We want to build a tracked glass installation robot for glazing contractors: a small crane on tracks with its own vacuum lifter. Their crews now carry shopfront and façade panes by hand, or wait for a big crane that can't get into the courtyard. Figure on 60 machines a year. We're a steel fabrication and machining shop, with no foundry and no moulding or press tools, so anything we make has to come off general machines in small batches.

It's a 900 kg class machine, so it must lift 900 kg close in on the boom's own head. With the lifter it should set a 300 kg pane 2.4 m from the crane's turning centre and a 120 kg pane at 3.3 m, with the hook getting up to 4.5 m. It has to drive with the pane hanging, because there's often no room to plant anything beside the wall. One person should be able to turn the pane in quarter turns and bring it from upright to flat. Getting in means a 1.2 m gate and a 2.0 m door. Complete with lifter it must stay under 1,400 kg for the trailer. It should travel at 1.5 km/h or better.

Sites are wet and dirty, and may have no mains for a whole week. If the drive or the electrics die with a load up, the crew must still be able to bring it down. The crane's load limiting goes to EN 13000 and the lifter to EN 13155: half of the suction must still hold the pane safely, and a power failure must raise an alarm.

**Design reasoning**

## What the loads ask for

The lifter weighs about 50 kg, so a 300 kg pane puts 350 kg on the hook. I set this load chart, from the slewing axis:

| Radius | 1.1 m | 1.9 m | 2.7 m | 3.7 m |
|---|---|---|---|---|
| Hook load | 900 kg | 500 kg | 350 kg | 220 kg |

By the load alone, the worst tipping case is 350 kg at 2.7 m. Ahead, the machine tips over the idlers, 0.85 m forward of the slewing axis. With a 1.25 test factor that is 1.25 × 350 × 1.85 = 810 kg·m. The other 1,200 kg must therefore have its centre of mass no more than 0.17 m ahead of the slewing axis. Two 86 kg counterweights about 0.9 m behind it give back 155 kg·m.

## Narrow for the gate, wide for the lift

| Choice | Alternative | Why it loses |
|---|---|---|
| Tracks that spread | Fixed narrow tracks | Tipping edge is only 0.48 m to the side |
| | Outriggers | Cannot drive with the pane |
| Two boom extensions | One, with the same 1.7 m of travel | Needs about 2 m of outer tube; the level hook cannot come in to 1.1 m |
| Extension cylinders on top | Inside the boom | A 58 mm cylinder head does not enter the inner tube's 38 mm |
| Worm slewing gear | Slewing ring and pinion | Needs a brake that holds without a worm's help |
| Petrol engine and hydraulics | Battery | At an assumed 16 kWh a day, five days need 80 kWh: over 500 kg at 150 Wh/kg |

Closed, the tracks measure 1,050 mm overall. Each moves out 375 mm, which puts the side tipping edge at 410 + 375 + 70 = 855 mm, much the same as ahead. Two 80 mm box beams per track slide in 100 mm sleeves. They are staggered so that each runs through the whole frame. Switches tell the limiter when a track is right out.

## Boom and jib

The boom tubes are 130 × 90, 110 × 70 and 90 × 50 mm, all with 6 mm walls. A removable jib of 75 × 35 × 6 mm, bent down 41°, takes the hook over the top of a pane.

The jib's stem is among the most heavily loaded sections. With the jib level, 350 kg acts 1.05 m from the mouth of its socket: 3.6 kN·m over 20 cm³ is 180 MPa. Rounded corners leave 16.8 cm³, or 215 MPa, and the jib's own weight takes up nearly all that is left to the 220 MPa I hold as the ceiling in S355. The jib is therefore limited to 350 kg. The 900 kg point is a separate lug under the boom's head.

Acetal shoes carry the load beside the tubes' corners, not on the middle of their walls. Shims take up the variation in raw tube.

## Lift, telescope and slew

| Axis | Needs | Has |
|---|---|---|
| Lift | About 57 kN: 11.8 kN·m, boom's weight included, on a 207 mm lever at −20° | 100 kN: 80 mm bore at 200 bar |
| Extensions | 8.8 kN plus the sections' weight and friction, 900 kg on a steep boom | 25 kN: 40 mm bore at 200 bar |
| Slew | about 0.6 kN·m on a 3° slope | 1.5 kN·m rated |
| Each track | 560 N·m plus rolling resistance, turning on the spot with the tracks closed and 900 kg, at friction 0.6 | 600 N·m rated, 780 N·m at most |

The lift cylinder's 460 mm stroke covers −20° to 80°, with about 2 mm left at each end. Both telescope cylinders are bolted to the first extension's collar in front and to a shared tie plate behind, which slides on the outer boom. That leaves about 0.9 m of 25 mm rod free, which buckles at about 49 kN. Their hoses need to follow only one stroke.

The crane's moment is about 10.7 kN·m with the boom's own weight. It gives 150 MPa in the spindle's 90 mm bearing seat, about 180 MPa at the wheel's keyway below it, and 82 MPa in the 110 mm weld at the column's foot. S355 this thick yields at 295 MPa; fatigue at the keyway has still to be worked out. The worm's lead angle is 4.8°, so it holds while friction stays above 0.084.

The pump's two sections displace 4.3 + 1.6 cm³. At 3,600 rpm and 200 bar that is 7.1 kW of oil from an 8.7 kW engine. Pump losses bring it to about 8.3 kW, so both sections at full pressure need a test.

## Holding and turning the glass

Four 330 mm cups work in two diagonal circuits. At 0.72 bar two cups pull 12.3 kN. At friction 0.5 they hold 6.2 kN, twice the pane's 2.94 kN. That takes a sealed diameter of at least 323 mm, which the cups' maker must confirm. Wet glass at friction 0.2 leaves 2.5 kN, less than the pane, so the lifter needs safety straps under the pane, and must shed their weight elsewhere to stay within the jib's 350 kg. That need is missed: a strap drawn round the pane from top to bottom can slide along as the pane slips, so I have still to work out a foot for the lower edge at every quarter turn, its anchor on the turning frame, and where the weight comes off. The model below has none of this yet, which holds up its release. A monitor with its own battery gives the alarm.

Two pairs of links lead the pane round its own centre, so it neither rises nor falls as it tilts. I estimate 45 N·m by hand. Sprung pins lock it upright, flat and at each quarter turn.

## Pieces for 60 machines a year

| Family | Material | Process and what it asks |
|---|---|---|
| Frames, lugs, bail | S355 | Laser-cut plate, welded; the boom's and lift cylinder's pin holes bored in line afterwards |
| Boom, jib, beams, column | S355 box | Sawn and drilled |
| Slewing housing | S355 | Flame-cut or laser-cut; faced, then bored or milled at the fits |
| Tank, guards, step | S235 | Laser-cut, folded or rolled |
| Hood, console | DC01 | Laser-cut and folded |
| Counterweights | S235 | Flame-cut slab |
| Cylinder barrels, rods | S355 | Honed tube; hard-chromed bar |
| Glands, pistons | ductile iron | Turned from continuous-cast bar |
| Boom and lift pins, bushes | 42CrMo4, phosphor bronze | Turned |
| Worm | 16MnCr5 | Turned, case-hardened, ground |

Engine, pump, final drives, rubber tracks, worm wheel, bearings, valves, limiter, cups and vacuum gear are bought.

## Hoses, and getting a load down

The telescope's hoses go from the valve bank through the tower's front and up the back of the column. Free bights give slack for slewing, lifting and spreading. Each cylinder has a load-holding valve. If the electrics fail, the crane's dump valve opens. If they or the engine fail, a hand pump feeds the same levers behind that valve, so the crew draws the boom in and lowers it.

## Assembly and service

The spindle is ground between centres with only its foot welded on; the column follows. Barrels are honed after their heads are welded. Track units slide into the frame, then come the power unit and tower, and the crane base. The counterweights go on before the boom. The pads above and beside the inner tube at each boom mouth can be shimmed again from outside, and the main pins have grease nipples.

## Check against the brief

| Target | Verdict |
|---|---|
| 900 kg close in | Lift force (57 of 100 kN) and head lug (8.8 kN over 2 × 17 × 15 mm: 17 MPa in shear) suffice at 1.1 m; the whole crane's strength and stability to be tested |
| 300 kg pane at 2.4 m | Chart allows it to 2.7 m; to be tested |
| 120 kg pane at 3.3 m | 170 kg on the hook; chart gives 220 kg at 3.7 m; to be tested |
| Hook at 4.5 m | Met: 5.0 m on the jib |
| Drive with the pane | To be tested; full chart ahead on level ground, two thirds at the side |
| Quarter turns, upright to flat, one person | Latches provided; hand effort to be tested |
| 1.2 m gate, 2.0 m door | Met: 1,050 mm wide, about 1.8 m high with the boom drawn in and the lifter just off the ground |
| Under 1,400 kg | Met: 1,200 + 50 = 1,250 kg, before the straps |
| 1.5 km/h | Met on easy ground: 50 rpm × 648 mm = 1.9 km/h; missed under heavy load, where the drives shift down to 0.9 km/h; is that enough for the buyer, or worth a larger engine and pump? |
| A week without mains | Crane met with petrol; lifter battery life to be tested: in 40 h monitor, lamp and gauge (1.7 W) take 68 of its 84 Wh and leave 20 minutes of pumping, so it needs a charging lead from the crane, not yet in the model |
| Wet, dirty sites | Sealed bearings, control box and limiter, to be tested; the lifter's pump, valves and monitor have no such rating and must get it; missed for wet glass until the lifter has its straps, as two cups alone may drop the pane |
| Lowering after a failure | Provided; to be tested |
| EN 13000, EN 13155 | To be tested; missed on wet glass, where half of the suction holds only 2.5 kN of the pane's 2.94 kN |
| 60 a year, no moulds or press tools | Tools met: all made pieces are cut, bent, rolled, welded or machined, except the relay board, which a circuit-board maker must supply; shop hours for 60 still to be worked out |

The trade-offs are mine:

- At 900 kg the hook hangs only 0.12 m ahead of the tracks, so bulky loads must be lifted lighter.
- With the tracks not right out, the side chart falls to 90–450 kg, or 600 kg with the boom drawn in.
- Beyond 110° from ahead the crane slews only empty.
- The pane hangs about 10° off plumb, and takes about 170 N at its lower edge to right it. If let go it swings back, so a second fitter holds it until it is fixed in its frame; the manual makes this a rule. The hazard stays open until I have worked out a latch that holds the pane plumb.
- One lever feeds both extensions, so the less loaded one moves first.
- The worm alone may creep under vibration, so the slew motor has a sprung brake of 100 N·m, lifted by its own oil. Without any friction, 0.6 kN·m at the wheel would put 14 N·m on the worm. The brake's hold under vibration, and how smoothly it lets go with an empty hook, need a test.
- Engine exhaust rules out closed rooms; a warning plate on the console, before the driver, says so. Whether crews must work indoors is to be asked of the buyer; that would take an electric drive.

design.py (build123d, millimetres) builds the pieces and their assembly, and ends with product, the parts list, where each made piece names the folder of its shop programs. Its other words: bodies: what moves as one, the first standing still; joins: how the copies of a body hold; joints: a tree, each at 0 in the pose drawn; stops: copies that meet at the end of a range; loops: pins that close a linkage; couples: gears, screws, belts and cables; rolls: how it runs on the floor; cables: drawn only; order: each copy with the way it comes from, and how far; show: about six seconds of the product at work; along: threaded on before the wire is fixed; carries: the load of its use; yearly: how many are made in a year; spec: the ratings, loads, sizes and flows of such a product; drives: what moves each axis; tools: tool points with their payload; tolerances: datums, sizes and fits that matter, by piece. Part 1 of 6:

FILE: design.py
"""Tracked glazing crane, 900 kg class.

Sizes and places are the machine's own: x forward, y left, z up, from the floor under the slewing axis. HEADING sets the whole of it on the site, facing +y.
"""

import math

from build123d import *


HEADING = Rot(0, 0, 90)
SIDES = (1, -1)  # left, right
SIDE, FRONT = Plane.XZ, Plane.YZ
AHEAD, ASTERN, LEFT, RIGHT, UP, DOWN = (1, 0, 0), (-1, 0, 0), (0, 1, 0), (0, -1, 0), (0, 0, 1), (0, 0, -1)
PITCH = {3: 0.5, 4: 0.7, 5: 0.8, 6: 1, 8: 1.25, 10: 1.5, 12: 1.75, 16: 2, 20: 2.5}  # ISO 261 coarse
CLEAR = {3: 3.4, 4: 4.5, 5: 5.5, 6: 6.6, 8: 9, 10: 11, 12: 13.5, 16: 17.5, 20: 22}  # ISO 273 medium
OIL_BAR = 200
RUN, GRIP = 0.05, 0.012  # a running or locating fit comes off the shaft; a bearing's seat is k5 or N7

# Tracks: rubber track 230 x 72 x 48
TRACK_W, TRACK_PITCH, TRACK_LINKS = 230, 72, 48
TRACK_Y, SPREAD = 410, 375  # 1,050 over the tracks when closed, 1,800 when spread
WHEEL_R, CARCASS, TREAD, HORN_H = 96, 18, 14, 20
WHEEL_Z = WHEEL_R + CARCASS + TREAD
SPROCKET_X, SPROCKET_TEETH, SPROCKET_T, SPROCKET_PCD = -555, 9, 20, 170
WHEELBASE = (TRACK_LINKS - SPROCKET_TEETH) * TRACK_PITCH / 2
IDLER_X = SPROCKET_X + WHEELBASE
HUB_D, MOTOR_D, MOTOR_PCD, MOTOR_SCREWS = 150, 120, 148, 6
ROLLER_X, ROLLER_R, ROLLER_HALF = (-320, -55, 210, 475, 690), 45, 70
ROLLER_Z = CARCASS + TREAD + ROLLER_R
IDLER_BORE = 64
AXLES = [*((x, ROLLER_Z) for x in ROLLER_X), (IDLER_X, WHEEL_Z)]
WHEEL_BEARING, WHEEL_SEAL = (20, 47, 14), (28, 47, 7)  # 6204-2RS in the rollers and NJ204 in the idlers, in grease behind lip seals
BEARING_OUT = ROLLER_HALF - WHEEL_SEAL[2] - 0.5
BEARING_IN = BEARING_OUT - WHEEL_BEARING[2]
IDLER_SLOT, FRAME_NOSE = (-40, 12), 50  # let right back, the idler gives the slack to lift the track's horns over it
AXLE_HALF, CAP_D, CAP_T, CAP_SPIGOT, IDLER_PLAY = 81, 60, 8, WHEEL_SEAL[0] + 0.3, 0.5
FRAME_IN, FRAME_T, FRAME_LOW, FRAME_TOP = 82, 10, 95, 214
FRAME_OUT = FRAME_IN + FRAME_T
WEB_X, WEB_Z, WEB_T = (-440, 720), 188, 8
BULKHEAD_X, BULKHEAD_T = (-422, -190, 80, 340), 10
MOTOR_PLATE_T, MOTOR_PLATE_R, MOTOR_PLATE_X = 20, 85, -315  # it carries the sprocket's overhung pull forward into the box ahead of the first bulkhead
TENSIONER_Z, FORK_X, FORK_T, FORK_Y = 142, 612, 8, 76
GREASE_AT, GREASE_COVER, GREASE_SCREWS = (396, 162), (135, 76), (-52, 52)
LASHING_AT = (680, 168)

# Centre frame and spreading gear
BEAM, BEAM_WALL, SLEEVE, SLEEVE_WALL, BEAM_Z = 80, 6, 100, 8, 155  # 2 mm a side takes up what EN 10219 allows; the slides are masked and greased
BEAM_X = {1: (-250, 520), -1: (-125, 645)}  # staggered, so that each beam runs through the whole frame
BEAM_LENGTH, SLEEVE_LENGTH, SLEEVE_NIPPLE_Y = 640, 616, 281
SWITCH, SWITCH_SCREWS = (40, 26, 40), (-11, 11)  # inductive, sure to see steel within 12 mm
# A track that is right out holds the tab of its flag before its switch, 4 to 8 mm off with the beams' play; no signal counts as closed
SPREAD_SWITCH_Z, FLAG_X, FLAG_T, FLAG_GAP, FLAG_TAB, FLAG_ARM, FLAG_ROOM = 142, 30, 10, 6, 40, (175, 200), (5, 8)
# Each spreading cylinder is pinned at both ends and swings clear in the chassis sides, so that it follows the 8 mm by which a spread track can shift
SPREADER_X, SPREADER_PIN_Y, SPREADER_LUG_Y, SPREADER_BASE_Y, SPREADER_WAYS, PIN_LAND = {1: 120, -1: 280}, 302, 20, -249, (72, 30), 14
CLEVIS_D, CLEVIS_HOLE, CLEVIS_SPAN, CLEVIS_WASHER = 16, 16.2, 2 * SPREADER_LUG_Y + FRAME_T, (8.4, 24, 2)  # washer ISO 7093
CHASSIS_Y, CHASSIS_T = 259, 12
CHASSIS_OUT = CHASSIS_Y + CHASSIS_T / 2
DECK_X, DECK_Z, DECK_T, BODY_Y = (-835, -200), 330, 8, 297
SEAT_X, SEAT_Z, SEAT_T, SEAT_Y = 250, 305, 20, 280
BEAM_LIFT = 1.9  # the sleeves lie on the beams
TRAVEL_HOLE, SPREAD_HOLE, BUNDLE_D, PAIRS_D = (-462, 142), (-240, -150), 100, 56  # for hoses, in the deck

# Counterweights and step
CHEEK_Y, CHEEK_T, PAN_Z, PAN_T, PAN_X, PAN_SLOPE = 425, 90, 220, 6, (-1030, -865), 30
CHEEK_TIP_X = -1225
CHEEK_TIP_Z = PAN_Z + (PAN_X[0] - CHEEK_TIP_X) * math.tan(math.radians(PAN_SLOPE))
CHEEK = [(CHEEK_TIP_X, CHEEK_TIP_Z, 4), (CHEEK_TIP_X, 390, 6), (-1126, 485, 20), (-692, 485, 45), (-660, 445, 30), (-660, 325, 25), (PAN_X[1], PAN_Z, 20), (PAN_X[0], PAN_Z, 20)]
CHEEK_BOLT_X, STRAP_BOLT, STRAP_T = (-990, -905), (-827, 263), 8
CARRIER_T, CARRIER_BOLTS = 12, [(-800, 268), (-725, 268)]
CARRIER_Y = CHASSIS_OUT + CARRIER_T / 2
STEP_X, STEP_Y, STEP_Z, STEP_T, STEP_SCREW_X = (-1250, -855), 300, 340, 4, (-1140, -900)

# Power unit: Honda GX390, 25 mm shaft
MOUNT_H, CRANK_H = 40, 133
ENGINE_AT = (-540, -20, DECK_Z + MOUNT_H + CRANK_H)
TAIL_PIPE, COUPLING_SCREW_Z = (-85, 245), 50
ENGINE_FEET = [(x, y) for x in (-35, -138) for y in (-105, 105)]
BELL_L, BELL_PCD, PUMP_HOLES = 120, 165, [(y, z) for y in (-26, 26) for z in (-36, 36)]  # group 1 pump flange
BATTERY_AT, BATTERY, BATTERY_BOLT, CLAMP_T = (-355, 150), (77, 181, 167), 42, 3
BATTERY_POSTS, POST_H, FUSE_TAB, FUSE_L = [(-22, -70), (-22, 70)], 12, 2, 38
BATTERY_WINDOW = (-400, -310, 350, 540)
BOX_AT, BOX, BOX_WALL = (-370, -165), (120, 160, 75), 3
BOARD, BOARD_T, BOARD_R, BOARD_Z, BOARD_HOLES = (90, 120), 1.6, 3, 12, [(x, y) for x in (-39, 39) for y in (-54, 54)]
BOX_FEET, LID_SCREWS = (-68, 68), [(x, y) for x in (-52, 52) for y in (-72, 72)]
BOX_GLANDS = [(y, z) for y in (-48, -20, 20, 48) for z in (36, 61)]
TERMINAL_X, TERMINALS = -30, dict(crane_valve=-42, limiter=-30, supply=-18, engine=-6, stop=20, key=8, travel_valve=42, crane_stop=31)  # in the order of the glands
LIMITER_AT, LIMITER, LIMITER_HOLES = (150, 620), (100, 130, 42), [(a, b) for a in (-38, 38) for b in (-52, 52)]  # inside the tower's front
HAND_PUMP_AT, HAND_PUMP_HOLES, HAND_PUMP_PORTS = (-352, 630), [(a, b) for a in (-45, 45) for b in (-38, 38)], [(-30, -12, -22), (0, -12, -22)]  # on the tower's left; suction, pressure

# Tank tower, console and hood
SKIN, TOWER_T, TOWER_Y, TOWER_TOP = 2, 3, 260, 958
TOWER_X, TOWER_FLARE, TOWER_NOSE = (-445, -285), (705, 775), [(-200, 847), (-250, TOWER_TOP)]
TOWER_BACK, TANK_BACK, TANK_FLOOR = -622, -415, 790
TOWER_SCREWS = [(x, 283) for x in (-420, -310)]
TANK_FILLER, TANK_RETURN, TANK_SUCTION, TANK_LEAK, TANK_DRAIN = (-280, 215), (-285, -225), (-330, 50), (-375, 142), (-375, 230)
BOSS_THREAD, BOSS_HOLE, BOSS_H, BAFFLE_Y = 26, 36.4, 18, -90  # the baffle stands between return and suction
CONSOLE = [(-623, 962), (-623, 1086), (-592, 1113), (-502, 1140), (-478, 1157), (-303, 1157)]
CONSOLE_SCREWS = [(-598, 977), (-321, 977)]
SIGN, SIGN_Z, SIGN_SCREWS = (60, 160), 1025, (-65, 65)  # the exhaust warning, on the console's face before the driver
CONSOLE_VENT, CONSOLE_VENTS, CONSOLE_VENT_PITCH = [(-492, 1070), (-512, 1010)], 8, 21
LEVER_X, TRAVEL_LEVERS, CRANE_LEVERS = -550, (165, 120), (-30, -72, -114, -156, -198)
VALVE_X, VALVE_H, VALVE_END, WORK_PORT, HAND_PORT_Z, SLOT_X = (-575, -465), 70, 45, (-482, 82), 45, -442
CRANE_PORT, HOSE_SLOT, CLINCH_HOLE = (-150, 640), (520, 36), 8.7  # the crane's hoses leave the tower by the port
RAIL_AT, RAIL_D, RAIL_WALL, RAIL_Y, RAIL_HALF = (-655, 1212), 25, 2, 270, 280
STOP_Y, KEY_Y, LAMP_AT, PANEL_HOLE = 45, 225, (-410, 268), 22.5  # 22 mm panel devices, IEC 60947-5-1
BRIDGE_Y = -240  # the key that bridges the limiter
TRAY_X, TRAY_Y, TRAY_SCREWS = (-470, -225), (-297, 235), [(-430, -200), (-430, 140), (-335, -200), (-335, 140)]
HOOD = [(-878, 724), (-872, 776), (-832, 832), (-655, 832), (-628, 898)]
HOOD_SIDE = [(-457, 850, 15), (-410, 788, 15), (-425, 337, 5), (-815, 337, 5), (-812, 422, 15), (-838, 480, 15), (-838, 652, 15)]
HOOD_SCREWS = [(-596, 880), (-440, 805), (-600, 357)]
HOOD_STOP_Y, SKIRT_SCREW_Y, SKIRT_SCREWS = -200, 282, [(HOOD[:2], 14), (HOOD[3:5], 42)]  # leg of the hood, distance along it
HOOD_HOLES, HOOD_HOLE_D, VENT_W, VENT_SLOPE = [(-597, 513), (-512, 408)], 110, 12, 63.5
HOOD_VENTS = [(-719, 760, 88), (-662, 760, 128), (-606, 760, 153), (-550, 760, 178), (-494, 760, 203), (-478, 681, 132),
              (-736, 612, 70), (-691, 590, 126), (-646, 568, 102), (-487, 550, 10), (-511, 502, 22)]  # upper end and length

# Slewing gear
BASE_X, BASE_Y, BASE_T = (-165, 245), 185, 25
BASE_BOLTS = [(x, s * y) for x, y in ((-135, 163), (55, 163), (222, 100)) for s in SIDES]
CASE_X, CASE_Y, CASE_H, COVER_T = (-140, 200), 140, 100, 20
CASE_Z = SEAT_Z + BASE_T
COVER_Z = CASE_Z + CASE_H
CASE_BOLTS, CASE_DOWELS, DOWEL_D = [(-100, -100), (-100, 100), (72, -119), (72, 119)], [(-68, 120), (42, -127)], 12
MODULE, WHEEL_TEETH, WORM_D, WORM_LENGTH, BACKLASH, TEETH_W = 5, 44, 60, 100, 0.5, 44
LEAD_ANGLE = math.degrees(math.asin(MODULE / WORM_D))
WORM_LEAD = math.pi * MODULE / math.cos(math.radians(LEAD_ANGLE))
WHEEL_D = WHEEL_TEETH * WORM_LEAD / math.pi
WORM_X, WORM_Z = (WHEEL_D + WORM_D) / 2, CASE_Z + CASE_H / 2
WORM_BEARING, UPPER_BEARING, LOWER_BEARING = (40, 80, 19.75, 18, 16), (90, 140, 32, 32, 24), (70, 110, 25, 25, 19)  # d, D, T, B, C of 30208, 32018 and 32014, ISO 355
WORM_ROOM, WHEEL_HUB, WHEEL_RIM = (44, 108), 124, 234
WORM_FACE, WORM_FACE_X, SHIM, GREASE_X = 138, 70, 2, 160
WORM_END, WORM_CAP, WORM_CAP_T, ADAPTER_T, WORM_CAP_HOLES = 136, 96, 10, 20, [(a, b) for a in (-37, 37) for b in (-37, 37)]
CAP_PILOT, ENCODER_BORE, ENCODER_SCREWS = 5, 44, [(-28, 0), (28, 0)]  # cap and adapter are centred in the bearings' seats
SAE_A_PILOT, SAE_A_HOLES = 82.55, 106.4  # orbital motor flange, SAE A
UPPER_Z, LOWER_Z, WHEEL_SEAT, WHEEL_BORE, KEY = 440, 247, (342, 418), 80, (22, 14, 70)  # key DIN 6885 A
UPPER_SPIGOT, UPPER_PCD, LOWER_SPIGOT, LOWER_PCD, CARRIER_FLANGE, CARRIER_SCREWS = 160, 182, 130, 156, 16, 6
STOP_R, STOP_D, STOP_H, DOG_W, SLEW_RANGE = 122, 30, 28, 42, 162.5

# Column, lift cylinder and head guard
FOOT_Z, FOOT_T = 500, 25
FOOT_Y, FOOT_HOLE, FOOT_BEVEL = 74, 110, 11  # the spindle goes right through the foot and is butt-welded from both sides: 82 MPa at the chart's 10.7 kN m
COLUMN, COLUMN_WALL, COLUMN_X, COLUMN_LEAN, COLUMN_TOP = (120, 100), 6, -15, 8, 1335
PIVOT, HEAD_T, LIFT_FOOT, LIFT_LUG, LUG_T, LUG_HOLE = (-175, 1485), 12, (85, 575), (275, -115), 8, (325, -78)
PIN_D, PIN_HEAD, BUSH_D, BUSH_L, BOSS_D, EYE_D, EYE_H, WASHER_T = 30, 7, 36, 35, 50, 64, 29, 6
FOOT_EYE_W, ROD_EYE_W = COLUMN[1] - 2, 88
HEAD_OUT = COLUMN[1] / 2 + HEAD_T
NIPPLE_D = 10  # grease nipples M10x1
HOSE_CLAMP_Z, HOSE_CLAMP_H, HOSE_CLAMP_Y, HOSE_PAIR = (350, 510), 24, 20, 7  # up the column's back
GUARD_Y, GUARD_T, DRUM_AT, DRUM_R = 122, 4, (-200, 1400), 145
GUARD = [(-335, 1496, 10), (-275, 1496, 40), (-175, 1555, 110), (-45, 1470, 15), (20, 1600, 20), (85, 1550, 70), (108, 1440, 120), (0, 1276, 60), (-22, 1212, 10), (-245, 1212, 15), (-350, 1335, 140), (-350, 1450, 60)]
GUARD_SCREWS, DRUM_SCREW = [(-177, 1422), (-177, 1395), (-180, 1235), (-70, 1235)], (-302, 1326)
STOP_BOX, STOP_BOX_ALONG, STOP_BOX_PROUD, STOP_BOX_SCREWS = (100, 50, 55), 85, 20, [(-30, -38), (30, -38)]  # on the slope of the guard's right horn

# Boom: x along it from the pivot
BOOM_ANGLE, BOOM_RANGE = 59.5, (-20, 80)
BOOM, FIRST, SECOND, JIB = (90, 130, 6), (70, 110, 6), (50, 90, 6), (35, 75, 6)  # width, depth, wall; 220 MPa at most at the chart's loads
BOOM_X, FIRST_X, SECOND_X = (-60, 1195), (840, 2040), (1655, 2920)
STROKE, RUN_OUT = 850, 800
COLLAR_T, LAND, RAM_Y, RAM_Z = 15, 12, 30, 108
PAD_GAP, PAD_T, PAD_W, PAD_L, PAD_LIP, KEEPER_T, BUTTON_D, BUTTON_STEM = 4, 3.7, 28, 80, 5, 4, 25, 12  # PAD_T is a shoe, or a pad with its shim
# Every pad is shimmed, by 0 to 4.5 mm in steps of 0.5, to the play that the raw tubes leave; those at the mouths are shimmed anew from outside as they wear
PAD_SHIM, PAD_SLOT, MOUTH_BACK = 1.5, 3, 2
# Shoes carry the load beside the tubes' corners, over each tail and under each mouth, and stand clear of the outer tube's sides; their channels are milled to each batch of tube as gauged
SHOE_LEG, SHOE_RELIEF, SHOE_SIDE, SHOE_PEGS, PEG_OUT = 14, 0.7, 1.3, (24, 56), 3
TAIL_PADS = [(25, DOWN), (60, LEFT), (60, RIGHT)]
TIP_X, JIB_PIN_X, JIB_X, KNEE_ANGLE, JIB_LENGTH, HOOK_LUG = 2862, 2898, (2665, 3185), 41, 840, (850, -62)
BUFFER_T = 6  # the jib ends behind its hook, and its rubber nose stays 15 mm or more behind the glass whenever the lifter is off the floor
ANCHOR_T, JIB_LUG_T, HEAD_LUG, TIP_LOW, SLING_PIN_X, SLIDER_SCREWS = 20, 15, (2897, -105), -75, 820, [(y, 86) for y in (8, 22)]
ROD_HOLE, ROD_COLLAR, ROD_END_PLAY = 22, (18, 32, 5), 0.2  # the rods' ends float by 2 mm, so that the pads take the side load
REEL, REEL_SCREWS, REEL_WIRE_Z, END_PLATE_T = (88, 70, 58), (-52, 52), 30, 6  # length and angle sensor on the boom's tail
DRAIN_Y, DRAIN_Z, DRAIN_W = 24, -57, 14  # rain that runs down inside the raised boom leaves by two notches in its end plate, beside the sensor's foot
JIB_SWITCH_AT = (JIB_X[0] - 23, 12)  # inside the second extension
JIB_STOP_D, JIB_STOP_GAP, JIB_STOP_Z = 10, 1, -22  # a flush cross pin stops the jib's stem at its pin hole, short of the switch
JIB_STOP_X = JIB_X[0] - JIB_STOP_GAP - JIB_STOP_D / 2
LOOP_Y, LOOP, HOSE_EYE = 75, [(480, -88), (660, -99), (1130, -285), (1385, -85)], (510, -90)  # the hoses under the boom

# Cylinders, insides: bore, barrel, rod, gland thread and pitch, head sleeve, the lengths of base, piston and gland,
# the piston seal's groove (ISO 7425-1), and the guide rings' width and places in the gland (ISO 10766)
RAM = dict(bore=40, barrel=50, rod=25, thread=45, pitch=1.5, sleeve=58, base=48, piston=36, gland=40, collar=8, screw=12, seal=(29, 4.2), band=5.6, bands=(-22, 15))
LIFT = dict(bore=80, barrel=90, rod=40, thread=85, pitch=2, sleeve=100, base=48, piston=44, gland=56, collar=12, screw=20, seal=(64.5, 6.3), band=9.7, bands=(-50, -32))
SPREADER = {**RAM, "bands": (-29, -20)}  # its gland has no nose
BASE_SPIGOT, WELD_V = 14, (2.5, 4)  # base and barrel meet in a V, so wide on each side and so deep, backed by a spigot that keeps the piston away from it
ROD_FIT, TUBE_PLAY = 0.08, 0.3  # off the rod, before 20 um of hard chrome; off what goes into a barrel
GLAND_PLAY, PISTON_PLAY, BAND_T, BAND_OFF = 0.4, 0.5, 1.5, 6  # only the guide rings touch rod and bore
ROD_LEAD, BARREL_LEAD, PORT_RELIEF = 1.5, (2, 2.75), 1.6  # no seal is pushed over a square edge or a port
SEAL_DEPTH, ROD_SEAL, WIPER, LIP = 4, (-12, -5.7), (-7, -2), 0.4  # grooves ISO 5597 and ISO 6195 A; how far the lips are pressed in
LIFT_STROKE, LIFT_CLOSED, NOSE_D, NOSE_L, ROD_SEAT, SOCKET, PORT_D = 460, 707, 40, 27, 12, 12, 12  # nose M40x1.5; ports M12x1.5 for taper studs, DIN 3852 C

# Hook and vacuum lifter: x toward the pane, from the front of the lifter's back plate
LINK_SPACER_D, LINK_GAP = 22, JIB_LUG_T + 1
LINK_L, LINK_T, HOOK_T, HOOK_R, SWIVEL_Z, BAIL_PIN_Z = 58, 6, 18, (17, 37), -158, -220
BAIL_T, BAIL_SLEEVE_D, EAR_T, BAIL_EYE = 20, 18, 8, (-15, 390)  # the eye stands over the turning frame, as near the glass as lets the cups' hoses pass the hook
LIFTER_DROP = BAIL_EYE[1] - BAIL_PIN_Z  # a pane of 300 kg hangs 10 degrees off plumb, and 170 N at its lower edge right it
# Two pairs of links lead the eye round the pane's centre, which neither rises nor falls as it tilts: 300 kg take 45 N m at most
TILT_LINKS = dict(front=((-135, -49), 335, 96), rear=((-200, -118), 305, 94))  # foot, length, angle
TILT_LINK_W, TILT_LINK_T, TILT_SWING, TILT_LATCH_R, TILT_STOP_R, TILT_STOP_D = 30, 12, 94.5, 58, 40, 10  # the rear link's swing in the bail, from upright to flat
TILT_OUT, TILT_PIN_TIGHT, PLUNGER_D = BAIL_T / 2 + 1 + TILT_LINK_T, 0.03, 16
HEX_R, HEX_X, HEX_DEPTH, HEX_T = 290, -82, 76, 1.5
GUARD_RAIL_R, GUARD_RAIL_D, GUARD_RAIL_BEND = 350, 25, 60
PLATE_X, PLATE_T, ARM, ARM_H, ARM_WALL, BAR_W, BAR_WALL, BAR_HOLE = -2, 2, 30, 40, 3, 80, 4, 36
ARM_X = PLATE_X + PLATE_T + ARM / 2
CUP_D, CUP_BACK, CUP_FACE, CUP_ACCESS, CUPS = 330, 16, 28, 20, [(y, z) for y in (225, -225) for z in (167, -167)]
HUB_X, HUB_OD, FLANGE_T, INDEX_R, INDEX_T, PLUNGER_L, LATCH_PULL = (-112, -10), 70, 20, 72, 6, 12, 12
LATCH_X = HUB_X[0] + FLANGE_T - PLUNGER_L
HANDLE_AT, HANDLE_ANGLE, HANDLE_L = (-105, 66, 34), 58, 80
GAUGES, RELEASES = [(165, -30), (-165, -30)], [(85, -130), (-85, -130)]
BREAKER_AT, SOCKET_AT, PUMP_SWITCH_AT, WARNING_AT, CHARGE_GAUGE_AT = (140, -165), (-140, -165), (-85, 130), (85, 130), (-168, 70)
LIFTER_PANEL = [*GAUGES, *RELEASES, BREAKER_AT, SOCKET_AT, PUMP_SWITCH_AT, WARNING_AT, CHARGE_GAUGE_AT]
COVER_POSTS = [(255, 0), (-255, 0)]
CELL, CELL_Z, CELL_BOLT_Y, PUMP_Z, RESERVE_Y, VALVE_BLOCK_Y = (94, 151, 65), -196, 79, 200, 130, 205
MONITOR, MONITOR_Z, UNIT_SCREW_Y = (44, 130, 32), 120, 55
NIPPLE_R, NIPPLE_ANGLE = 145, 25
HOSE_WAY, HOSE_WAY_D = (185, 124), 20
CLIP_OUT, CLIP_Z = 128, 11.5  # a clip on each cup holds its hose flat on the cup's back, where it passes the hook by 16 mm as the pane turns


def polar(r, angle, at=(0, 0)):
    return at[0] + r * math.cos(math.radians(angle)), at[1] + r * math.sin(math.radians(angle))


def ring_of(d, count, start=0):
    return [polar(d / 2, start + 360 * k / count) for k in range(count)]


def aim(at, way):
    """The place of a piece that stands at a point with its own z along way."""
    return Plane(at, x_dir=AHEAD if abs(way[2]) == 1 else UP if way[2] == 0 else LEFT, z_dir=way).location


def on_slope(a, b, distance):
    """A place on the line from a toward b in the side view; its x runs along the line."""
    return Pos(a[0], 0, a[1]) * Rot(0, -math.degrees(math.atan2(b[1] - a[1], b[0] - a[0])), 0) * Pos(distance, 0, 0)


def dead_length(c):
    return c["base"] + c["piston"] + c["gland"]


def column_x(z):
    return COLUMN_X - (z - FOOT_Z - FOOT_T) * math.tan(math.radians(COLUMN_LEAN))


AT_BOOM = Pos(PIVOT[0], 0, PIVOT[1]) * Rot(0, -BOOM_ANGLE, 0)
AT_JIB = AT_BOOM * Pos(JIB_X[1], 0, 0) * Rot(0, KNEE_ANGLE, 0)
AT_HOOK = Pos((AT_JIB * Pos(HOOK_LUG[0], 0, HOOK_LUG[1])).position)
AT_LIFTER = AT_HOOK * Pos(-BAIL_EYE[0], 0, -LIFTER_DROP)
AT_ENGINE, AT_BOX = Pos(ENGINE_AT), Pos(*BOX_AT, DECK_Z)
LIFT_LINE = (AT_BOOM * Pos(LIFT_LUG[0], 0, LIFT_LUG[1])).position - Vector(LIFT_FOOT[0], 0, LIFT_FOOT[1])
AT_LIFT = Pos(LIFT_FOOT[0], 0, LIFT_FOOT[1]) * Rot(0, math.degrees(math.atan2(LIFT_LINE.X, LIFT_LINE.Z)), 0)
LIFT_OUT = LIFT_LINE.length - LIFT_CLOSED
LIFT_ROD = LIFT_CLOSED - 2 * EYE_H - LIFT["base"] - LIFT["piston"] + ROD_SEAT
RAM_LENGTH = dead_length(RAM) + STROKE + RAM["collar"]
TIE_X = FIRST_X[1] - COLLAR_T - RAM_LENGTH
RAM_ROD = TIP_X - ROD_END_PLAY - ROD_COLLAR[2] - TIE_X - RAM["base"] - RUN_OUT - RAM["piston"] + ROD_SEAT
ANCHOR_X = FIRST_X[1] - COLLAR_T - (TIP_X - TIE_X)
LUG_REACH = TRACK_Y - FRAME_OUT - SPREADER_PIN_Y
TAIL_PIN_Y = CHASSIS_OUT + LUG_REACH
SPREADER_TAIL = TAIL_PIN_Y + SPREADER_BASE_Y
SPREADER_EYE = SPREADER_PIN_Y - SPREADER_BASE_Y - RAM["base"] - RAM["piston"] + ROD_SEAT
# A cylinder's z runs from its base toward the rod's end, and its ports face +x.
AT_SPREADERS = [aim((SPREADER_X[s], s * SPREADER_BASE_Y, BEAM_Z), (0, s, 0)) for s in SIDES]
AT_RAMS = [AT_BOOM * aim((FIRST_X[1] - COLLAR_T, -RAM_Y, RAM_Z), ASTERN), AT_BOOM * aim((TIE_X, RAM_Y, RAM_Z), AHEAD)]
AT_LIFT_BASE = AT_LIFT * Pos(0, 0, EYE_H)
SMALL_CYLINDERS = [*((at, SPREAD, 0) for at in AT_SPREADERS), *((at, STROKE, RUN_OUT) for at in AT_RAMS)]  # place, stroke, how far out
SMALL_KINDS = [SPREADER, SPREADER, RAM, RAM]
HALF_TURNS = [Rot(0, 0, 90 - 90 * s) for s in SIDES]  # what the left side has, the right one has turned about the slewing axis
SPREAD_SWITCH_X, FLAG_LOW = FLAG_X - FLAG_T / 2 - FLAG_GAP - SWITCH[0] / 2, SPREAD_SWITCH_Z - SWITCH[2] / 2
AT_HAND_PUMP = aim((HAND_PUMP_AT[0], TOWER_Y, HAND_PUMP_AT[1]), LEFT)
AT_DESK = on_slope(*CONSOLE[2:4], 45) * Pos(0, 0, SKIN / 2)
AT_SIGN = aim((CONSOLE[0][0] - SKIN / 2, 0, SIGN_Z), ASTERN)
AT_HOOD_STOP = on_slope(*HOOD[3:5], 36) * Pos(0, HOOD_STOP_Y, SKIN / 2)
AT_SKIRT_SCREWS = [on_slope(*leg, distance) * Pos(0, s * SKIRT_SCREW_Y, SKIN / 2) for leg, distance in SKIRT_SCREWS for s in SIDES]
AT_STOP_BOX = on_slope(*GUARD[3:5], STOP_BOX_ALONG) * Pos(0, GUARD_T - GUARD_Y + STOP_BOX[1] / 2, STOP_BOX_PROUD)
STOP_BOX_HOLES = [(p.X, p.Z) for p in ((AT_STOP_BOX * Pos(x, 0, z)).position for x, z in STOP_BOX_SCREWS)]
TILT_FEET, TILT_HEADS = [foot for foot, _, _ in TILT_LINKS.values()], [polar(length, angle, foot) for foot, length, angle in TILT_LINKS.values()]
TILT_LATCHES = [polar(-TILT_LATCH_R, TILT_LINKS["rear"][2] + swing, TILT_HEADS[1]) for swing in (0, TILT_SWING)]
TILT_STOP_ASIDE = math.degrees(math.asin((TILT_LINK_W + TILT_STOP_D) / 2 / TILT_STOP_R))
TILT_STOPS = [polar(-TILT_STOP_R, TILT_LINKS["rear"][2] + swing, TILT_HEADS[1]) for swing in (-TILT_STOP_ASIDE, TILT_SWING + TILT_STOP_ASIDE)]
AT_HANDLE = Pos(HANDLE_AT) * Rot(HANDLE_ANGLE - 90, 0, 0)
CONSOLE_DEVICES = [*(AT_DESK * Pos(0, y, 0) for y in (STOP_Y, KEY_Y, BRIDGE_Y)), Pos(*LAMP_AT, CONSOLE[-1][1] + SKIN / 2)]
LIFTER_DEVICES = [AT_LIFTER * aim((HEX_X, y, z), ASTERN) for y, z in LIFTER_PANEL]


# Sketch and feature helpers

def corner(before, at, after, r):
    """Where an arc of radius r leaves, halves and rejoins the corner at, and its centre."""
    a, b = (before - at).normalized(), (after - at).normalized()
    half = math.radians(a.get_angle(b)) / 2
    inward = (a + b).normalized()
    centre = at + inward * (r / math.sin(half))
    return at + a * (r / math.tan(half)), centre - inward * r, at + b * (r / math.tan(half)), centre


def outline(points):
    """A face through (x, y) corners; a third number rounds that corner."""
    spots = [Vector(*p[:2]) for p in points]
    runs = [corner(spots[k - 1], spots[k], spots[(k + 1) % len(spots)], p[2])[:3] if p[2:] else (spots[k],) for k, p in enumerate(points)]
    edges = []
    for run, following in zip(runs, runs[1:] + runs[:1]):
        if len(run) == 3:
            edges.append(Edge.make_three_point_arc(*run))
        if (following[0] - run[-1]).length > 1e-6:
            edges.append(Edge.make_line(run[-1], following[0]))
    face = Face(Wire(edges))
    return face if face.normal_at().Z > 0 else -face


def oblong(x0, x1, y0, y1, r=0):
    return outline([(x, y, r) if r else (x, y) for x, y in ((x0, y0), (x1, y0), (x1, y1), (x0, y1))])


def half_section(points):
    """The face to revolve about z, through (diameter, z) corners; a third number chamfers that corner."""
    spots, corners = [Vector(p[0] / 2, p[1]) for p in points], []
    for k, p in enumerate(points):
        ends = [spots[k] + (q - spots[k]).normalized() * p[2] for q in (spots[k - 1], spots[(k + 1) % len(spots)])] if p[2:] else [spots[k]]
        corners += [(v.X, v.Y) for v in ends]
    return SIDE * outline(corners)


def ring_section(bore, outside, z0, z1, edge=0.5):
    return half_section([(bore, z0, edge), (outside, z0, edge), (outside, z1, edge), (bore, z1, edge)])


def box_section(w, h, wall):
    """A cold-formed hollow section, EN 10219."""
    return Face(oblong(-w / 2, w / 2, -h / 2, h / 2, 2 * wall).outer_wire(), [oblong(wall - w / 2, w / 2 - wall, wall - h / 2, h / 2 - wall, wall).outer_wire()])


def holes(d, points):
    with Locations(*points):
        Circle(d / 2, mode=Mode.SUBTRACT)


def slot(top, length, angle, width):
    with Locations(polar(-length / 2, angle, top)):
        SlotCenterToCenter(length, width, rotation=angle, mode=Mode.SUBTRACT)


def rod(d, places, way, length, mode=Mode.ADD):
    with Locations(*(aim(at, way) for at in places)):
        Cylinder(d / 2, length, align=(Align.CENTER, Align.CENTER, Align.MIN), mode=mode)


def block(x0, x1, y0, y1, z0, z1, r=0, mode=Mode.ADD):
    extrude(Plane.XY.offset(z0) * oblong(x0, x1, y0, y1, r), amount=z1 - z0, mode=mode)


def drill(d, places, way, depth):
    rod(d, places, way, depth, Mode.SUBTRACT)


def tap(d, places, way, depth, pitch=None):
    """Blind threads, drilled three pitches deeper."""
    pitch = pitch or PITCH[d]
    drill(d, places, way, depth)
    drill(d - pitch, places, way, depth + 3 * pitch)


def bent(path, t, r, spans, plane=SIDE):
    """A sheet whose middle follows path in plane, with inside bend radius r; spans give its two edges, along the plane's normal, at each point."""
    spots = [Vector(*p) for p in path]
    spans = spans if isinstance(spans, list) else [spans] * len(path)
    bends = [corner(*spots[k - 1:k + 2], r + t / 2) for k in range(1, len(spots) - 1)]
    solids = []
    for k, (a, b) in enumerate(zip([spots[0], *(c[2] for c in bends)], [*(c[0] for c in bends), spots[-1]])):
        across = (b - a).normalized().cross(Vector(UP)) * t
        rim = [p - across / 2 + Vector(0, 0, z) for p, z in ((a, spans[k][0]), (b, spans[k + 1][0]), (b, spans[k + 1][1]), (a, spans[k][1]))]
        solids.append(Solid.extrude(Face(Wire.make_polygon(rim)), across))
    for (*arc, centre), (z0, z1) in zip(bends, spans[1:]):
        inner, outer = ([centre + (p - centre).normalized() * radius + Vector(0, 0, z0) for p in arc] for radius in (r, r + t))
        rim = [Edge.make_three_point_arc(*inner), Edge.make_line(inner[2], outer[2]), Edge.make_three_point_arc(*outer[::-1]), Edge.make_line(outer[0], inner[0])]
        solids.append(Solid.extrude(Face(Wire(rim)), Vector(0, 0, z1 - z0)))
    return plane.location * solids[0].fuse(*solids[1:]).clean()


# Standard parts

def make_cap_screw(d, length):
    head, key = {3: (5.5, 2.5), 4: (7, 3), 5: (8.5, 4), 6: (10, 5), 8: (13, 6), 10: (16, 8), 12: (18, 10), 16: (24, 14), 20: (30, 17)}[d]
    with BuildPart() as part:
        revolve(half_section([(0, -length), (d, -length, 0.4), (d, 0), (head, 0), (head, d, d / 10), (0, d)]), Axis.Z)
        with BuildSketch(Plane.XY.offset(d)):
            RegularPolygon(key / 2, 6, major_radius=False)
        extrude(amount=-0.55 * d, mode=Mode.SUBTRACT)
    return part.part


def make_button_screw(d, length):
    head, high, key = {5: (9.5, 2.75, 3), 6: (10.5, 3.3, 4), 8: (14, 4.4, 5)}[d]
    with BuildPart() as part:
        revolve(half_section([(0, -length), (d, -length, 0.6), (d, 0), (head, 0), (head, 0.15 * high), (0.8 * head, 0.65 * high), (0.48 * head, high), (0, high)]), Axis.Z)
        with BuildSketch(Plane.XY.offset(high)):
            RegularPolygon(key / 2, 6, major_radius=False)
        extrude(amount=-0.6 * high, mode=Mode.SUBTRACT)
    return part.part


def make_countersunk_screw(d, length):
    with BuildPart() as part:
        revolve(half_section([(0, -length), (d, -length, 0.8), (d, -0.62 * d), (2.24 * d, 0), (0, 0)]), Axis.Z)
        with BuildSketch():
            RegularPolygon(0.3125 * d, 6, major_radius=False)
        extrude(amount=-0.4 * d, mode=Mode.SUBTRACT)
    return part.part


def make_threaded_rod(d, length):
    with BuildPart() as part:
        revolve(half_section([(0, -length), (d, -length, 0.6), (d, 0), (0, 0)]), Axis.Z)
    return part.part


HEXAGON = {5: (8, 3.5, 4.7, 6.2), 6: (10, 4, 5.2, 7), 8: (13, 5.3, 6.8, 9.2), 10: (16, 6.4, 8.4, 11.4), 12: (18, 7.5, 10.8, 14.4), 16: (24, 10, 14.8, 19.6), 20: (30, 12.5, 18, 24)}  # flats, head, nut, lock nut


def make_hex_bolt(d, length):
    with BuildPart() as part:
        with BuildSketch():
            RegularPolygon(HEXAGON[d][0] / 2, 6, major_radius=False)
        extrude(amount=HEXAGON[d][1])
        revolve(half_section([(0, -length), (d, -length, 0.6), (d, 0), (0, 0)]), Axis.Z)
    return part.part


def make_lock_nut(d):
    flats, _, high, overall = HEXAGON[d]
    with BuildPart() as part:
        with BuildSketch():
            RegularPolygon(flats / 2, 6, major_radius=False)
        extrude(amount=high)
        revolve(half_section([(0, high), (0.94 * flats, high), (0.8 * flats, overall), (0, overall)]), Axis.Z)
        drill(d, [(0, 0, 0)], UP, overall)
    return part.part


def make_clinch_nut():
    with BuildPart() as part:
        revolve(half_section([(6, -0.9), (CLINCH_HOLE, -0.9), (CLINCH_HOLE, 0), (11, 0), (11, 4), (6, 4)]), Axis.Z)
    return part.part


def make_grease_nipple():
    """DIN 71412 C."""
    with BuildPart() as part:
        block(-5.5, 5.5, -5.5, 5.5, 0, 14, 1.5)
        rod(NIPPLE_D, [(0, 0, 0)], DOWN, 6)
        rod(6.5, [(0, 0, 9)], AHEAD, 14)
    return part.part


def make_grommet(d, t, length=0, lip=4):
    """For a hole or slot d wide in a sheet that lies from z = -t to 0."""
    with BuildPart() as part:
        for grown, z0, z1, mode in ((2 * lip, -t - 2, -t, Mode.ADD), (0, -t, 0, Mode.ADD), (8, 0, 2, Mode.ADD), (-5, -t - 2, 2, Mode.SUBTRACT)):
            with BuildSketch(Plane.XY.offset(z0)):
                SlotOverall(length + grown, d + grown, rotation=90) if length else Circle((d + grown) / 2)
            extrude(amount=z1 - z0, mode=mode)
    return part.part


def make_ring(bore, outside, width):
    """A ring of a bearing, a lip seal, a shim, a washer or a round nut."""
    with BuildPart() as part:
        revolve(ring_section(bore, outside, 0, width, 0.3), Axis.Z)
    return part.part


def make_cone(bearing):
    """Cone and rollers of a taper roller bearing; its back face lies at z = 0."""
    bore, outside, _, width, _ = bearing
    with BuildPart() as part:
        revolve(half_section([(bore, 0, 0.5), (outside - 7, 0), (outside - 15, width - 1), (bore + 10, width - 1), (bore + 10, width), (bore, width, 0.5)]), Axis.Z)
    return part.part


def make_cup(bearing):
    _, outside, top, cone, width = bearing
    low = top - width
    with BuildPart() as part:
        revolve(half_section([(outside - 6.9 - 8 * low / (cone - 1), low), (outside, low, 0.5), (outside, top, 0.5), (outside - 14.9, top), (outside - 14.9, cone - 1)]), Axis.Z)
    return part.part


def make_o_ring(bore, cord):
    with BuildPart() as part:
        Torus((bore + cord) / 2, cord / 2)
    return part.part


def make_dowel(d, length):
    with BuildPart() as part:
        revolve(half_section([(0, 0), (d, 0, d / 10), (d, length, d / 10), (0, length)]), Axis.Z)
    return part.part


# Track units

def on_track(s):
    """The place on the track's running face at s along its pitch line, from the sprocket's top rearward; z points out of the loop."""
    half_turn = SPROCKET_TEETH * TRACK_PITCH / 2
    lap, s = divmod(s, half_turn + WHEELBASE)
    start = Pos(WHEELBASE, 0, 0) * Rot(0, 180, 0) if lap % 2 else Pos()
    return start * Rot(0, -180 * min(s / half_turn, 1), 0) * Pos(-max(s - half_turn, 0), 0, WHEEL_R)


def make_track():
    links = [k * TRACK_PITCH for k in range(TRACK_LINKS)]
    lug = Solid.extrude(SIDE * outline([(-25, CARCASS - 4), (25, CARCASS - 4), (17, CARCASS + TREAD - 1), (-17, CARCASS + TREAD - 1)]), Vector(0, TRACK_W / 2 - 16, 0))
    horn = Solid.extrude(SIDE * outline([(-16, 2), (16, 2), (7, -HORN_H), (-7, -HORN_H)]), Vector(0, 20, 0))
    with BuildPart() as part:
        with BuildSketch(SIDE):
            with Locations((WHEELBASE / 2, 0)):
                SlotCenterToCenter(WHEELBASE, 2 * (WHEEL_R + CARCASS))
                SlotCenterToCenter(WHEELBASE, 2 * WHEEL_R, mode=Mode.SUBTRACT)
        extrude(amount=TRACK_W / 2, both=True)
        with Locations(*(on_track(s + shift) * Pos(0, y, 0) for s in links for shift, y in ((18, 16), (54, -TRACK_W / 2)))):
            add(lug)
        with Locations(*(on_track(s + TRACK_PITCH / 2) * Pos(0, y, 0) for s in links for y in (23, -43))):
            add(horn)
        with Locations(*(on_track(s) for s in links)):
            Box(40, 28, 4 * CARCASS, mode=Mode.SUBTRACT)  # windows for the sprocket's teeth
    return part.part


def track_plate_sketch(rear):
    """What the two plates of a track frame share: lobes for the rollers and the idler's slot."""
    add(outline([*rear, (IDLER_X + FRAME_NOSE, FRAME_TOP, 84), (IDLER_X + FRAME_NOSE, 44, 84), (IDLER_X - 60, 44, 30), (IDLER_X - 100, FRAME_LOW, 20)]))
    for x in ROLLER_X:
        add(outline([(x - 52, FRAME_LOW + 1), (x - 36, 40, 34), (x + 36, 40, 34), (x + 52, FRAME_LOW + 1)]))
    holes(CAP_SPIGOT, AXLES[:-1])
    slot((IDLER_X + IDLER_SLOT[1], WHEEL_Z), IDLER_SLOT[1] - IDLER_SLOT[0], 0, CAP_SPIGOT)


def make_outer_track_plate():
    with BuildPart() as part:
        with BuildSketch(SIDE):
            track_plate_sketch([(SPROCKET_X + 118, FRAME_LOW, 10), (SPROCKET_X + 120, 160, 60), (SPROCKET_X + 78, FRAME_TOP, 3)])
            slot((GREASE_AT[0] + 18, GREASE_AT[1]), 36, 0, 44)
            holes(6, [(GREASE_AT[0] + x, GREASE_AT[1]) for x in GREASE_SCREWS])
            holes(12, [LASHING_AT])
        extrude(amount=FRAME_T / 2, both=True)
    return part.part


def make_lashing_ring():
    """Its x points up, and its ring hangs down."""
    with BuildPart() as part:
        revolve(half_section([(0, -FRAME_T), (12, -FRAME_T, 0.6), (12, 0), (36, 0), (36, 14, 3), (0, 14)]), Axis.Z)
        with BuildSketch(Plane.XY.offset(14)):
            RegularPolygon(9, 6, major_radius=False)
        extrude(amount=7.5)
        with Locations((-30, 0, 6.5)):
            Torus(23, 4)
    return part.part


MOTOR_HOLES = [(SPROCKET_X + x, WHEEL_Z + z) for z, x in ring_of(MOTOR_PCD, MOTOR_SCREWS)]


def inner_track_plate(s):
    """Its windows locate the two beams, which are welded on both faces."""
    with BuildPart() as part:
        with BuildSketch(SIDE):
            track_plate_sketch([(SPROCKET_X + 150, FRAME_LOW, 20), (SPROCKET_X + 70, 38, 40), (SPROCKET_X - 90, 38, 88), (SPROCKET_X - 90, FRAME_TOP + 4, 88), (SPROCKET_X + 100, FRAME_TOP + 4), (SPROCKET_X + 120, FRAME_TOP)])
            holes(MOTOR_D + 0.6, [(SPROCKET_X, WHEEL_Z)])
            holes(CLEAR[10], MOTOR_HOLES)
            with Locations(*((x, BEAM_Z + BEAM_LIFT) for x in BEAM_X[s])):
                tube_window((BEAM, BEAM, BEAM_WALL))
        extrude(amount=FRAME_T / 2, both=True)
    return part.part


def make_left_inner_track_plate():
    return inner_track_plate(1)


def make_right_inner_track_plate():
    return inner_track_plate(-1)


def make_motor_plate():
    """Welded all round to the back of the inner plate, and clamped to it by the motor's screws."""
    r, top, low = MOTOR_PLATE_R, FRAME_TOP - 8, FRAME_LOW + 20
    with BuildPart() as part:
        with BuildSketch(SIDE):
            add(outline([(SPROCKET_X - r, WHEEL_Z - r, r - 1), (SPROCKET_X + 65, WHEEL_Z - r, 40), (SPROCKET_X + 160, low, 30), (MOTOR_PLATE_X, low, 15), (MOTOR_PLATE_X, top, 15),
                         (SPROCKET_X + 110, top, 60), (SPROCKET_X + 70, WHEEL_Z + r, 60), (SPROCKET_X - r, WHEEL_Z + r, r - 1)]))
            holes(MOTOR_D + 2, [(SPROCKET_X, WHEEL_Z)])
            holes(CLEAR[10], MOTOR_HOLES)
        extrude(amount=MOTOR_PLATE_T / 2, both=True)
    return part.part


def make_track_web():
    with BuildPart() as part:
        block(*WEB_X, -FRAME_IN, FRAME_IN, 0, WEB_T)
    return part.part


def make_bulkhead():
    with BuildPart() as part:
        with BuildSketch(FRONT):
            add(oblong(-FRAME_IN, FRAME_IN, FRAME_LOW + 10, WEB_Z))
            holes(CLEAR[16], [(0, TENSIONER_Z)])
        extrude(amount=BULKHEAD_T / 2, both=True)
    return part.part


def make_sliding_beam():
    with BuildPart() as part:
        extrude(SIDE * box_section(BEAM, BEAM, BEAM_WALL), amount=BEAM_LENGTH / 2, both=True)
    return part.part


def make_spreader_lug():
    """Stands on z = 0: a pair on the track frame for the rod, and a pair on the far chassis side for the tail."""
    with BuildPart() as part:
        with BuildSketch(SIDE):
            add(outline([(-36, 0), (36, 0), (22, LUG_REACH + 20, 18), (-22, LUG_REACH + 20, 18)]))
            holes(CLEVIS_HOLE, [(0, LUG_REACH)])
        extrude(amount=FRAME_T / 2, both=True)
    return part.part


def make_spread_flag():
    """It reaches from the left track frame into the centre frame; its arm passes over the switch, unseen."""
    (low, top), root, tab = FLAG_ARM, TRACK_Y - FRAME_OUT, CHASSIS_Y - CHASSIS_T / 2 - SPREAD
    with BuildPart() as part:
        extrude(FRONT * outline([(root, low), (root, top), (tab - FLAG_TAB, top, 8), (tab - FLAG_TAB, FLAG_LOW, 3), (tab, FLAG_LOW, 3), (tab, low, 5)]), amount=FLAG_T / 2, both=True)
    return part.part


def wheel_bore():
    """The inside of a roller or idler hub: a seat for a bearing and its seal at each end."""
    seat = WHEEL_BEARING[1] - GRIP
    return [(seat, ROLLER_HALF, 0.5), (seat, BEARING_IN), (32, BEARING_IN), (32, -BEARING_IN), (seat, -BEARING_IN), (seat, -ROLLER_HALF, 0.5)]


def make_roller():
    d = 2 * ROLLER_R
    with BuildPart() as part:
        revolve(half_section([(d, -ROLLER_HALF, 2), (d, -45, 1), (48, -45), (48, 45), (d, 45, 1), (d, ROLLER_HALF, 2), *wheel_bore()]), Axis.Z)
    return part.part


def make_idler_hub():
    with BuildPart() as part:
        revolve(half_section([(IDLER_BORE - 0.1, -ROLLER_HALF, 1), (IDLER_BORE - 0.1, ROLLER_HALF, 1), *wheel_bore()]), Axis.Z)
    return part.part


def make_idler_wheel():
    with BuildPart() as part:
        revolve(half_section([(IDLER_BORE, -20, 1), (2 * WHEEL_R, -20, 3), (2 * WHEEL_R, 20, 3), (IDLER_BORE, 20, 1)]), Axis.Z)
    return part.part


def make_axle():
    d = WHEEL_BEARING[0]
    with BuildPart() as part:
        revolve(half_section([(0, 0), (25, 0), (25, BEARING_IN), (d + GRIP, BEARING_IN), (d + GRIP, BEARING_OUT), (d - 0.1, BEARING_OUT + 0.3), (d - 0.1, AXLE_HALF, 0.8), (0, AXLE_HALF)]), Axis.Z)
        mirror(about=Plane.XY)
        for s in SIDES:
            tap(12, [(0, 0, s * AXLE_HALF)], (0, 0, -s), 24)
    return part.part


def axle_cap(flange_y, floor_y):
    """The lip seal runs on its nose."""
    bore, spigot, nose, floor = WHEEL_BEARING[0], WHEEL_SEAL[0], BEARING_OUT + 0.4 - flange_y, floor_y - flange_y
    with BuildPart() as part:
        revolve(half_section([(bore, nose, 0.5), (spigot, nose, 0.8), (spigot, 0), (CAP_D, 0), (CAP_D, CAP_T, 4), (CLEAR[12], CAP_T), (CLEAR[12], floor), (bore, floor)]), Axis.Z)
    return part.part


def make_axle_cap():
    """Its bolt draws the frame's plate in, until the nose meets the bearing."""
    return axle_cap(FRAME_OUT, AXLE_HALF + 1.5)


def make_idler_cap():
    """It seats on the axle's end with its flange clear of the plate, so that the idler can slide."""
    return axle_cap(FRAME_OUT + IDLER_PLAY, AXLE_HALF)


def make_fork_arm():
    with BuildPart() as part:
        with BuildSketch(SIDE):
            add(outline([(FORK_X, 116), (FORK_X, 168), (IDLER_X + 22, WHEEL_Z + 26, 4), (IDLER_X + 22, WHEEL_Z - 26, 4)]))
            holes(CAP_SPIGOT, [AXLES[-1]])
            slot((IDLER_X + 40, WHEEL_Z), 40, 0, WHEEL_BEARING[0] + 1)
        extrude(amount=FORK_T / 2, both=True)
    return part.part


def make_fork_back():
    with BuildPart() as part:
        with BuildSketch(FRONT):
            add(oblong(FORK_T / 2 - FORK_Y, FORK_Y - FORK_T / 2, 116, 168))
            holes(CLEAR[16], [(0, TENSIONER_Z)])
        extrude(amount=15)
    return part.part


TENSIONER_L = FORK_X - BULKHEAD_X[-1] - BULKHEAD_T / 2

def make_tensioner():
    """Grease cylinder with its recoil spring; the nipple faces the oval cover."""
    coils = [p for z in range(120, 240, 20) for p in ((44, z), (64, z + 2, 3), (64, z + 14, 3), (44, z + 16))]
    with BuildPart() as part:
        revolve(half_section([(0, 0), (54, 0, 1), (54, 100), (66, 100), (66, 112), (44, 112), *coils, (44, 244), (66, 244), (66, 254), (40, 254), (40, TENSIONER_L), (0, TENSIONER_L)]), Axis.Z)
        rod(14, [(10, 0, GREASE_AT[0] - FORK_X + TENSIONER_L)], LEFT, 45)
        rod(14, [(10, 0, GREASE_AT[0] - FORK_X + TENSIONER_L)], RIGHT, 45)
        drill(16, [(0, 0, 0)], UP, 26)
        drill(16, [(0, 0, TENSIONER_L)], DOWN, 26)
    return part.part


def make_grease_cover():
    with BuildPart() as part:
        with BuildSketch(SIDE):
            SlotOverall(*GREASE_COVER)
            holes(CLEAR[6], [(x, 0) for x in GREASE_SCREWS])
            holes(30, [(0, 0)])
        extrude(amount=TOWER_T / 2, both=True)
    return part.part


def make_travel_motor():
    """The fixed part of the final drive; z points outward from the track's middle."""
    with BuildPart() as part:
        revolve(half_section([(0, -185), (MOTOR_D, -185, 6), (MOTOR_D, -FRAME_IN), (170, -FRAME_IN), (170, -60, 2), (140, -60), (140, -44), (90, -44), (90, 30), (0, 30)]), Axis.Z)
        drill(10, [(x, y, -FRAME_IN) for x, y in ring_of(MOTOR_PCD, MOTOR_SCREWS)], UP, 18)
        rod(22, [(25, y, -185) for y in (-22, 22)], DOWN, 16)
        rod(14, [(44, 0, -185)], DOWN, 16)  # case drain
    return part.part


def make_travel_hub():
    with BuildPart() as part:
        revolve(half_section([(90.1, -43.5), (HUB_D, -43.5), (HUB_D, -22), (188, -22), (188, -SPROCKET_T / 2), (HUB_D, -SPROCKET_T / 2), (HUB_D, 98, 3), (128, 98), (126, 92), (60, 92), (54, 97), (0, 97), (0, 30.5), (90.1, 30.5)]), Axis.Z)
        drill(8, [(x, y, -22) for x, y in ring_of(SPROCKET_PCD, SPROCKET_TEETH)], UP, 12)
        rod(13, [(x, y, 92) for x, y in ring_of(96, 6)], UP, 5)
    return part.part


def make_sprocket():
    tooth = [polar(WHEEL_R - 2, -9), (*polar(WHEEL_R + 16, -3.5), 4), (*polar(WHEEL_R + 16, 3.5), 4), polar(WHEEL_R - 2, 9)]
    with BuildPart() as part:
        with BuildSketch() as sketch:
            Circle(WHEEL_R)
            with PolarLocations(0, SPROCKET_TEETH):
                add(outline(tooth))
            fillet(sketch.vertices().group_by(SortBy.DISTANCE)[0], 2)
            holes(HUB_D + 0.4, [(0, 0)])
            holes(CLEAR[8], ring_of(SPROCKET_PCD, SPROCKET_TEETH))
        extrude(amount=SPROCKET_T / 2, both=True)
    return part.part


# Centre frame

def chassis_side(s):
    """The head of its own spreading cylinder, the tail of the other one and its track's flag pass through it."""
    top, low, half = DECK_Z - DECK_T, SEAT_Z - SEAT_T, FLAG_T / 2 + FLAG_ROOM[0]
    with BuildPart() as part:
        with BuildSketch(SIDE):
            add(outline([(DECK_X[0], 218, 15), (DECK_X[0], top), (DECK_X[1], top), (DECK_X[1], low), (SEAT_X, low), (400, 228, 60), (717, 228, 20), (717, 84, 20), (-325, 84, 30), (-440, 218, 40)]))
            with Locations(*((x, BEAM_Z + 0.3) for x in BEAM_X[1] + BEAM_X[-1])):
                RectangleRounded(SLEEVE + 0.6, SLEEVE + 0.6, 2 * SLEEVE_WALL, mode=Mode.SUBTRACT)
            holes(SPREADER_WAYS[0], [(SPREADER_X[s], BEAM_Z)])
            holes(SPREADER_WAYS[1], [(SPREADER_X[-s], BEAM_Z)])
            add(oblong(s * FLAG_X - half, s * FLAG_X + half, FLAG_LOW - FLAG_ROOM[1], FLAG_ARM[1] + FLAG_ROOM[1], 7), mode=Mode.SUBTRACT)
            holes(CLEAR[5], [(s * (SPREAD_SWITCH_X + x), SPREAD_SWITCH_Z) for x in SWITCH_SCREWS])
            holes(CLEAR[16], CARRIER_BOLTS)
        extrude(amount=CHASSIS_T / 2, both=True)
    return part.part


def make_left_chassis_side():
    return chassis_side(1)


def make_right_chassis_side():
    return chassis_side(-1)


def make_beam_sleeve():
    """Its beam comes in at +y."""
    with BuildPart() as part:
        extrude(SIDE * box_section(SLEEVE, SLEEVE, SLEEVE_WALL), amount=SLEEVE_LENGTH / 2, both=True)
        drill(NIPPLE_D, [(0, SLEEVE_NIPPLE_Y, SLEEVE / 2)], DOWN, SLEEVE_WALL)
    return part.part


def make_proximity_switch():
    """It lies on a wall, y = 0, and looks along x: at a track's flag, or at the end of the jib's stem."""
    l, w, h = SWITCH
    with BuildPart() as part:
        block(-l / 2, l / 2, -w, 0, -h / 2, h / 2, 2)
        drill(5, [(x, 0, 0) for x in SWITCH_SCREWS], RIGHT, 10)
    return part.part


MOUNTS = [(ENGINE_AT[0] + x, ENGINE_AT[1] + y) for x, y in ENGINE_FEET]
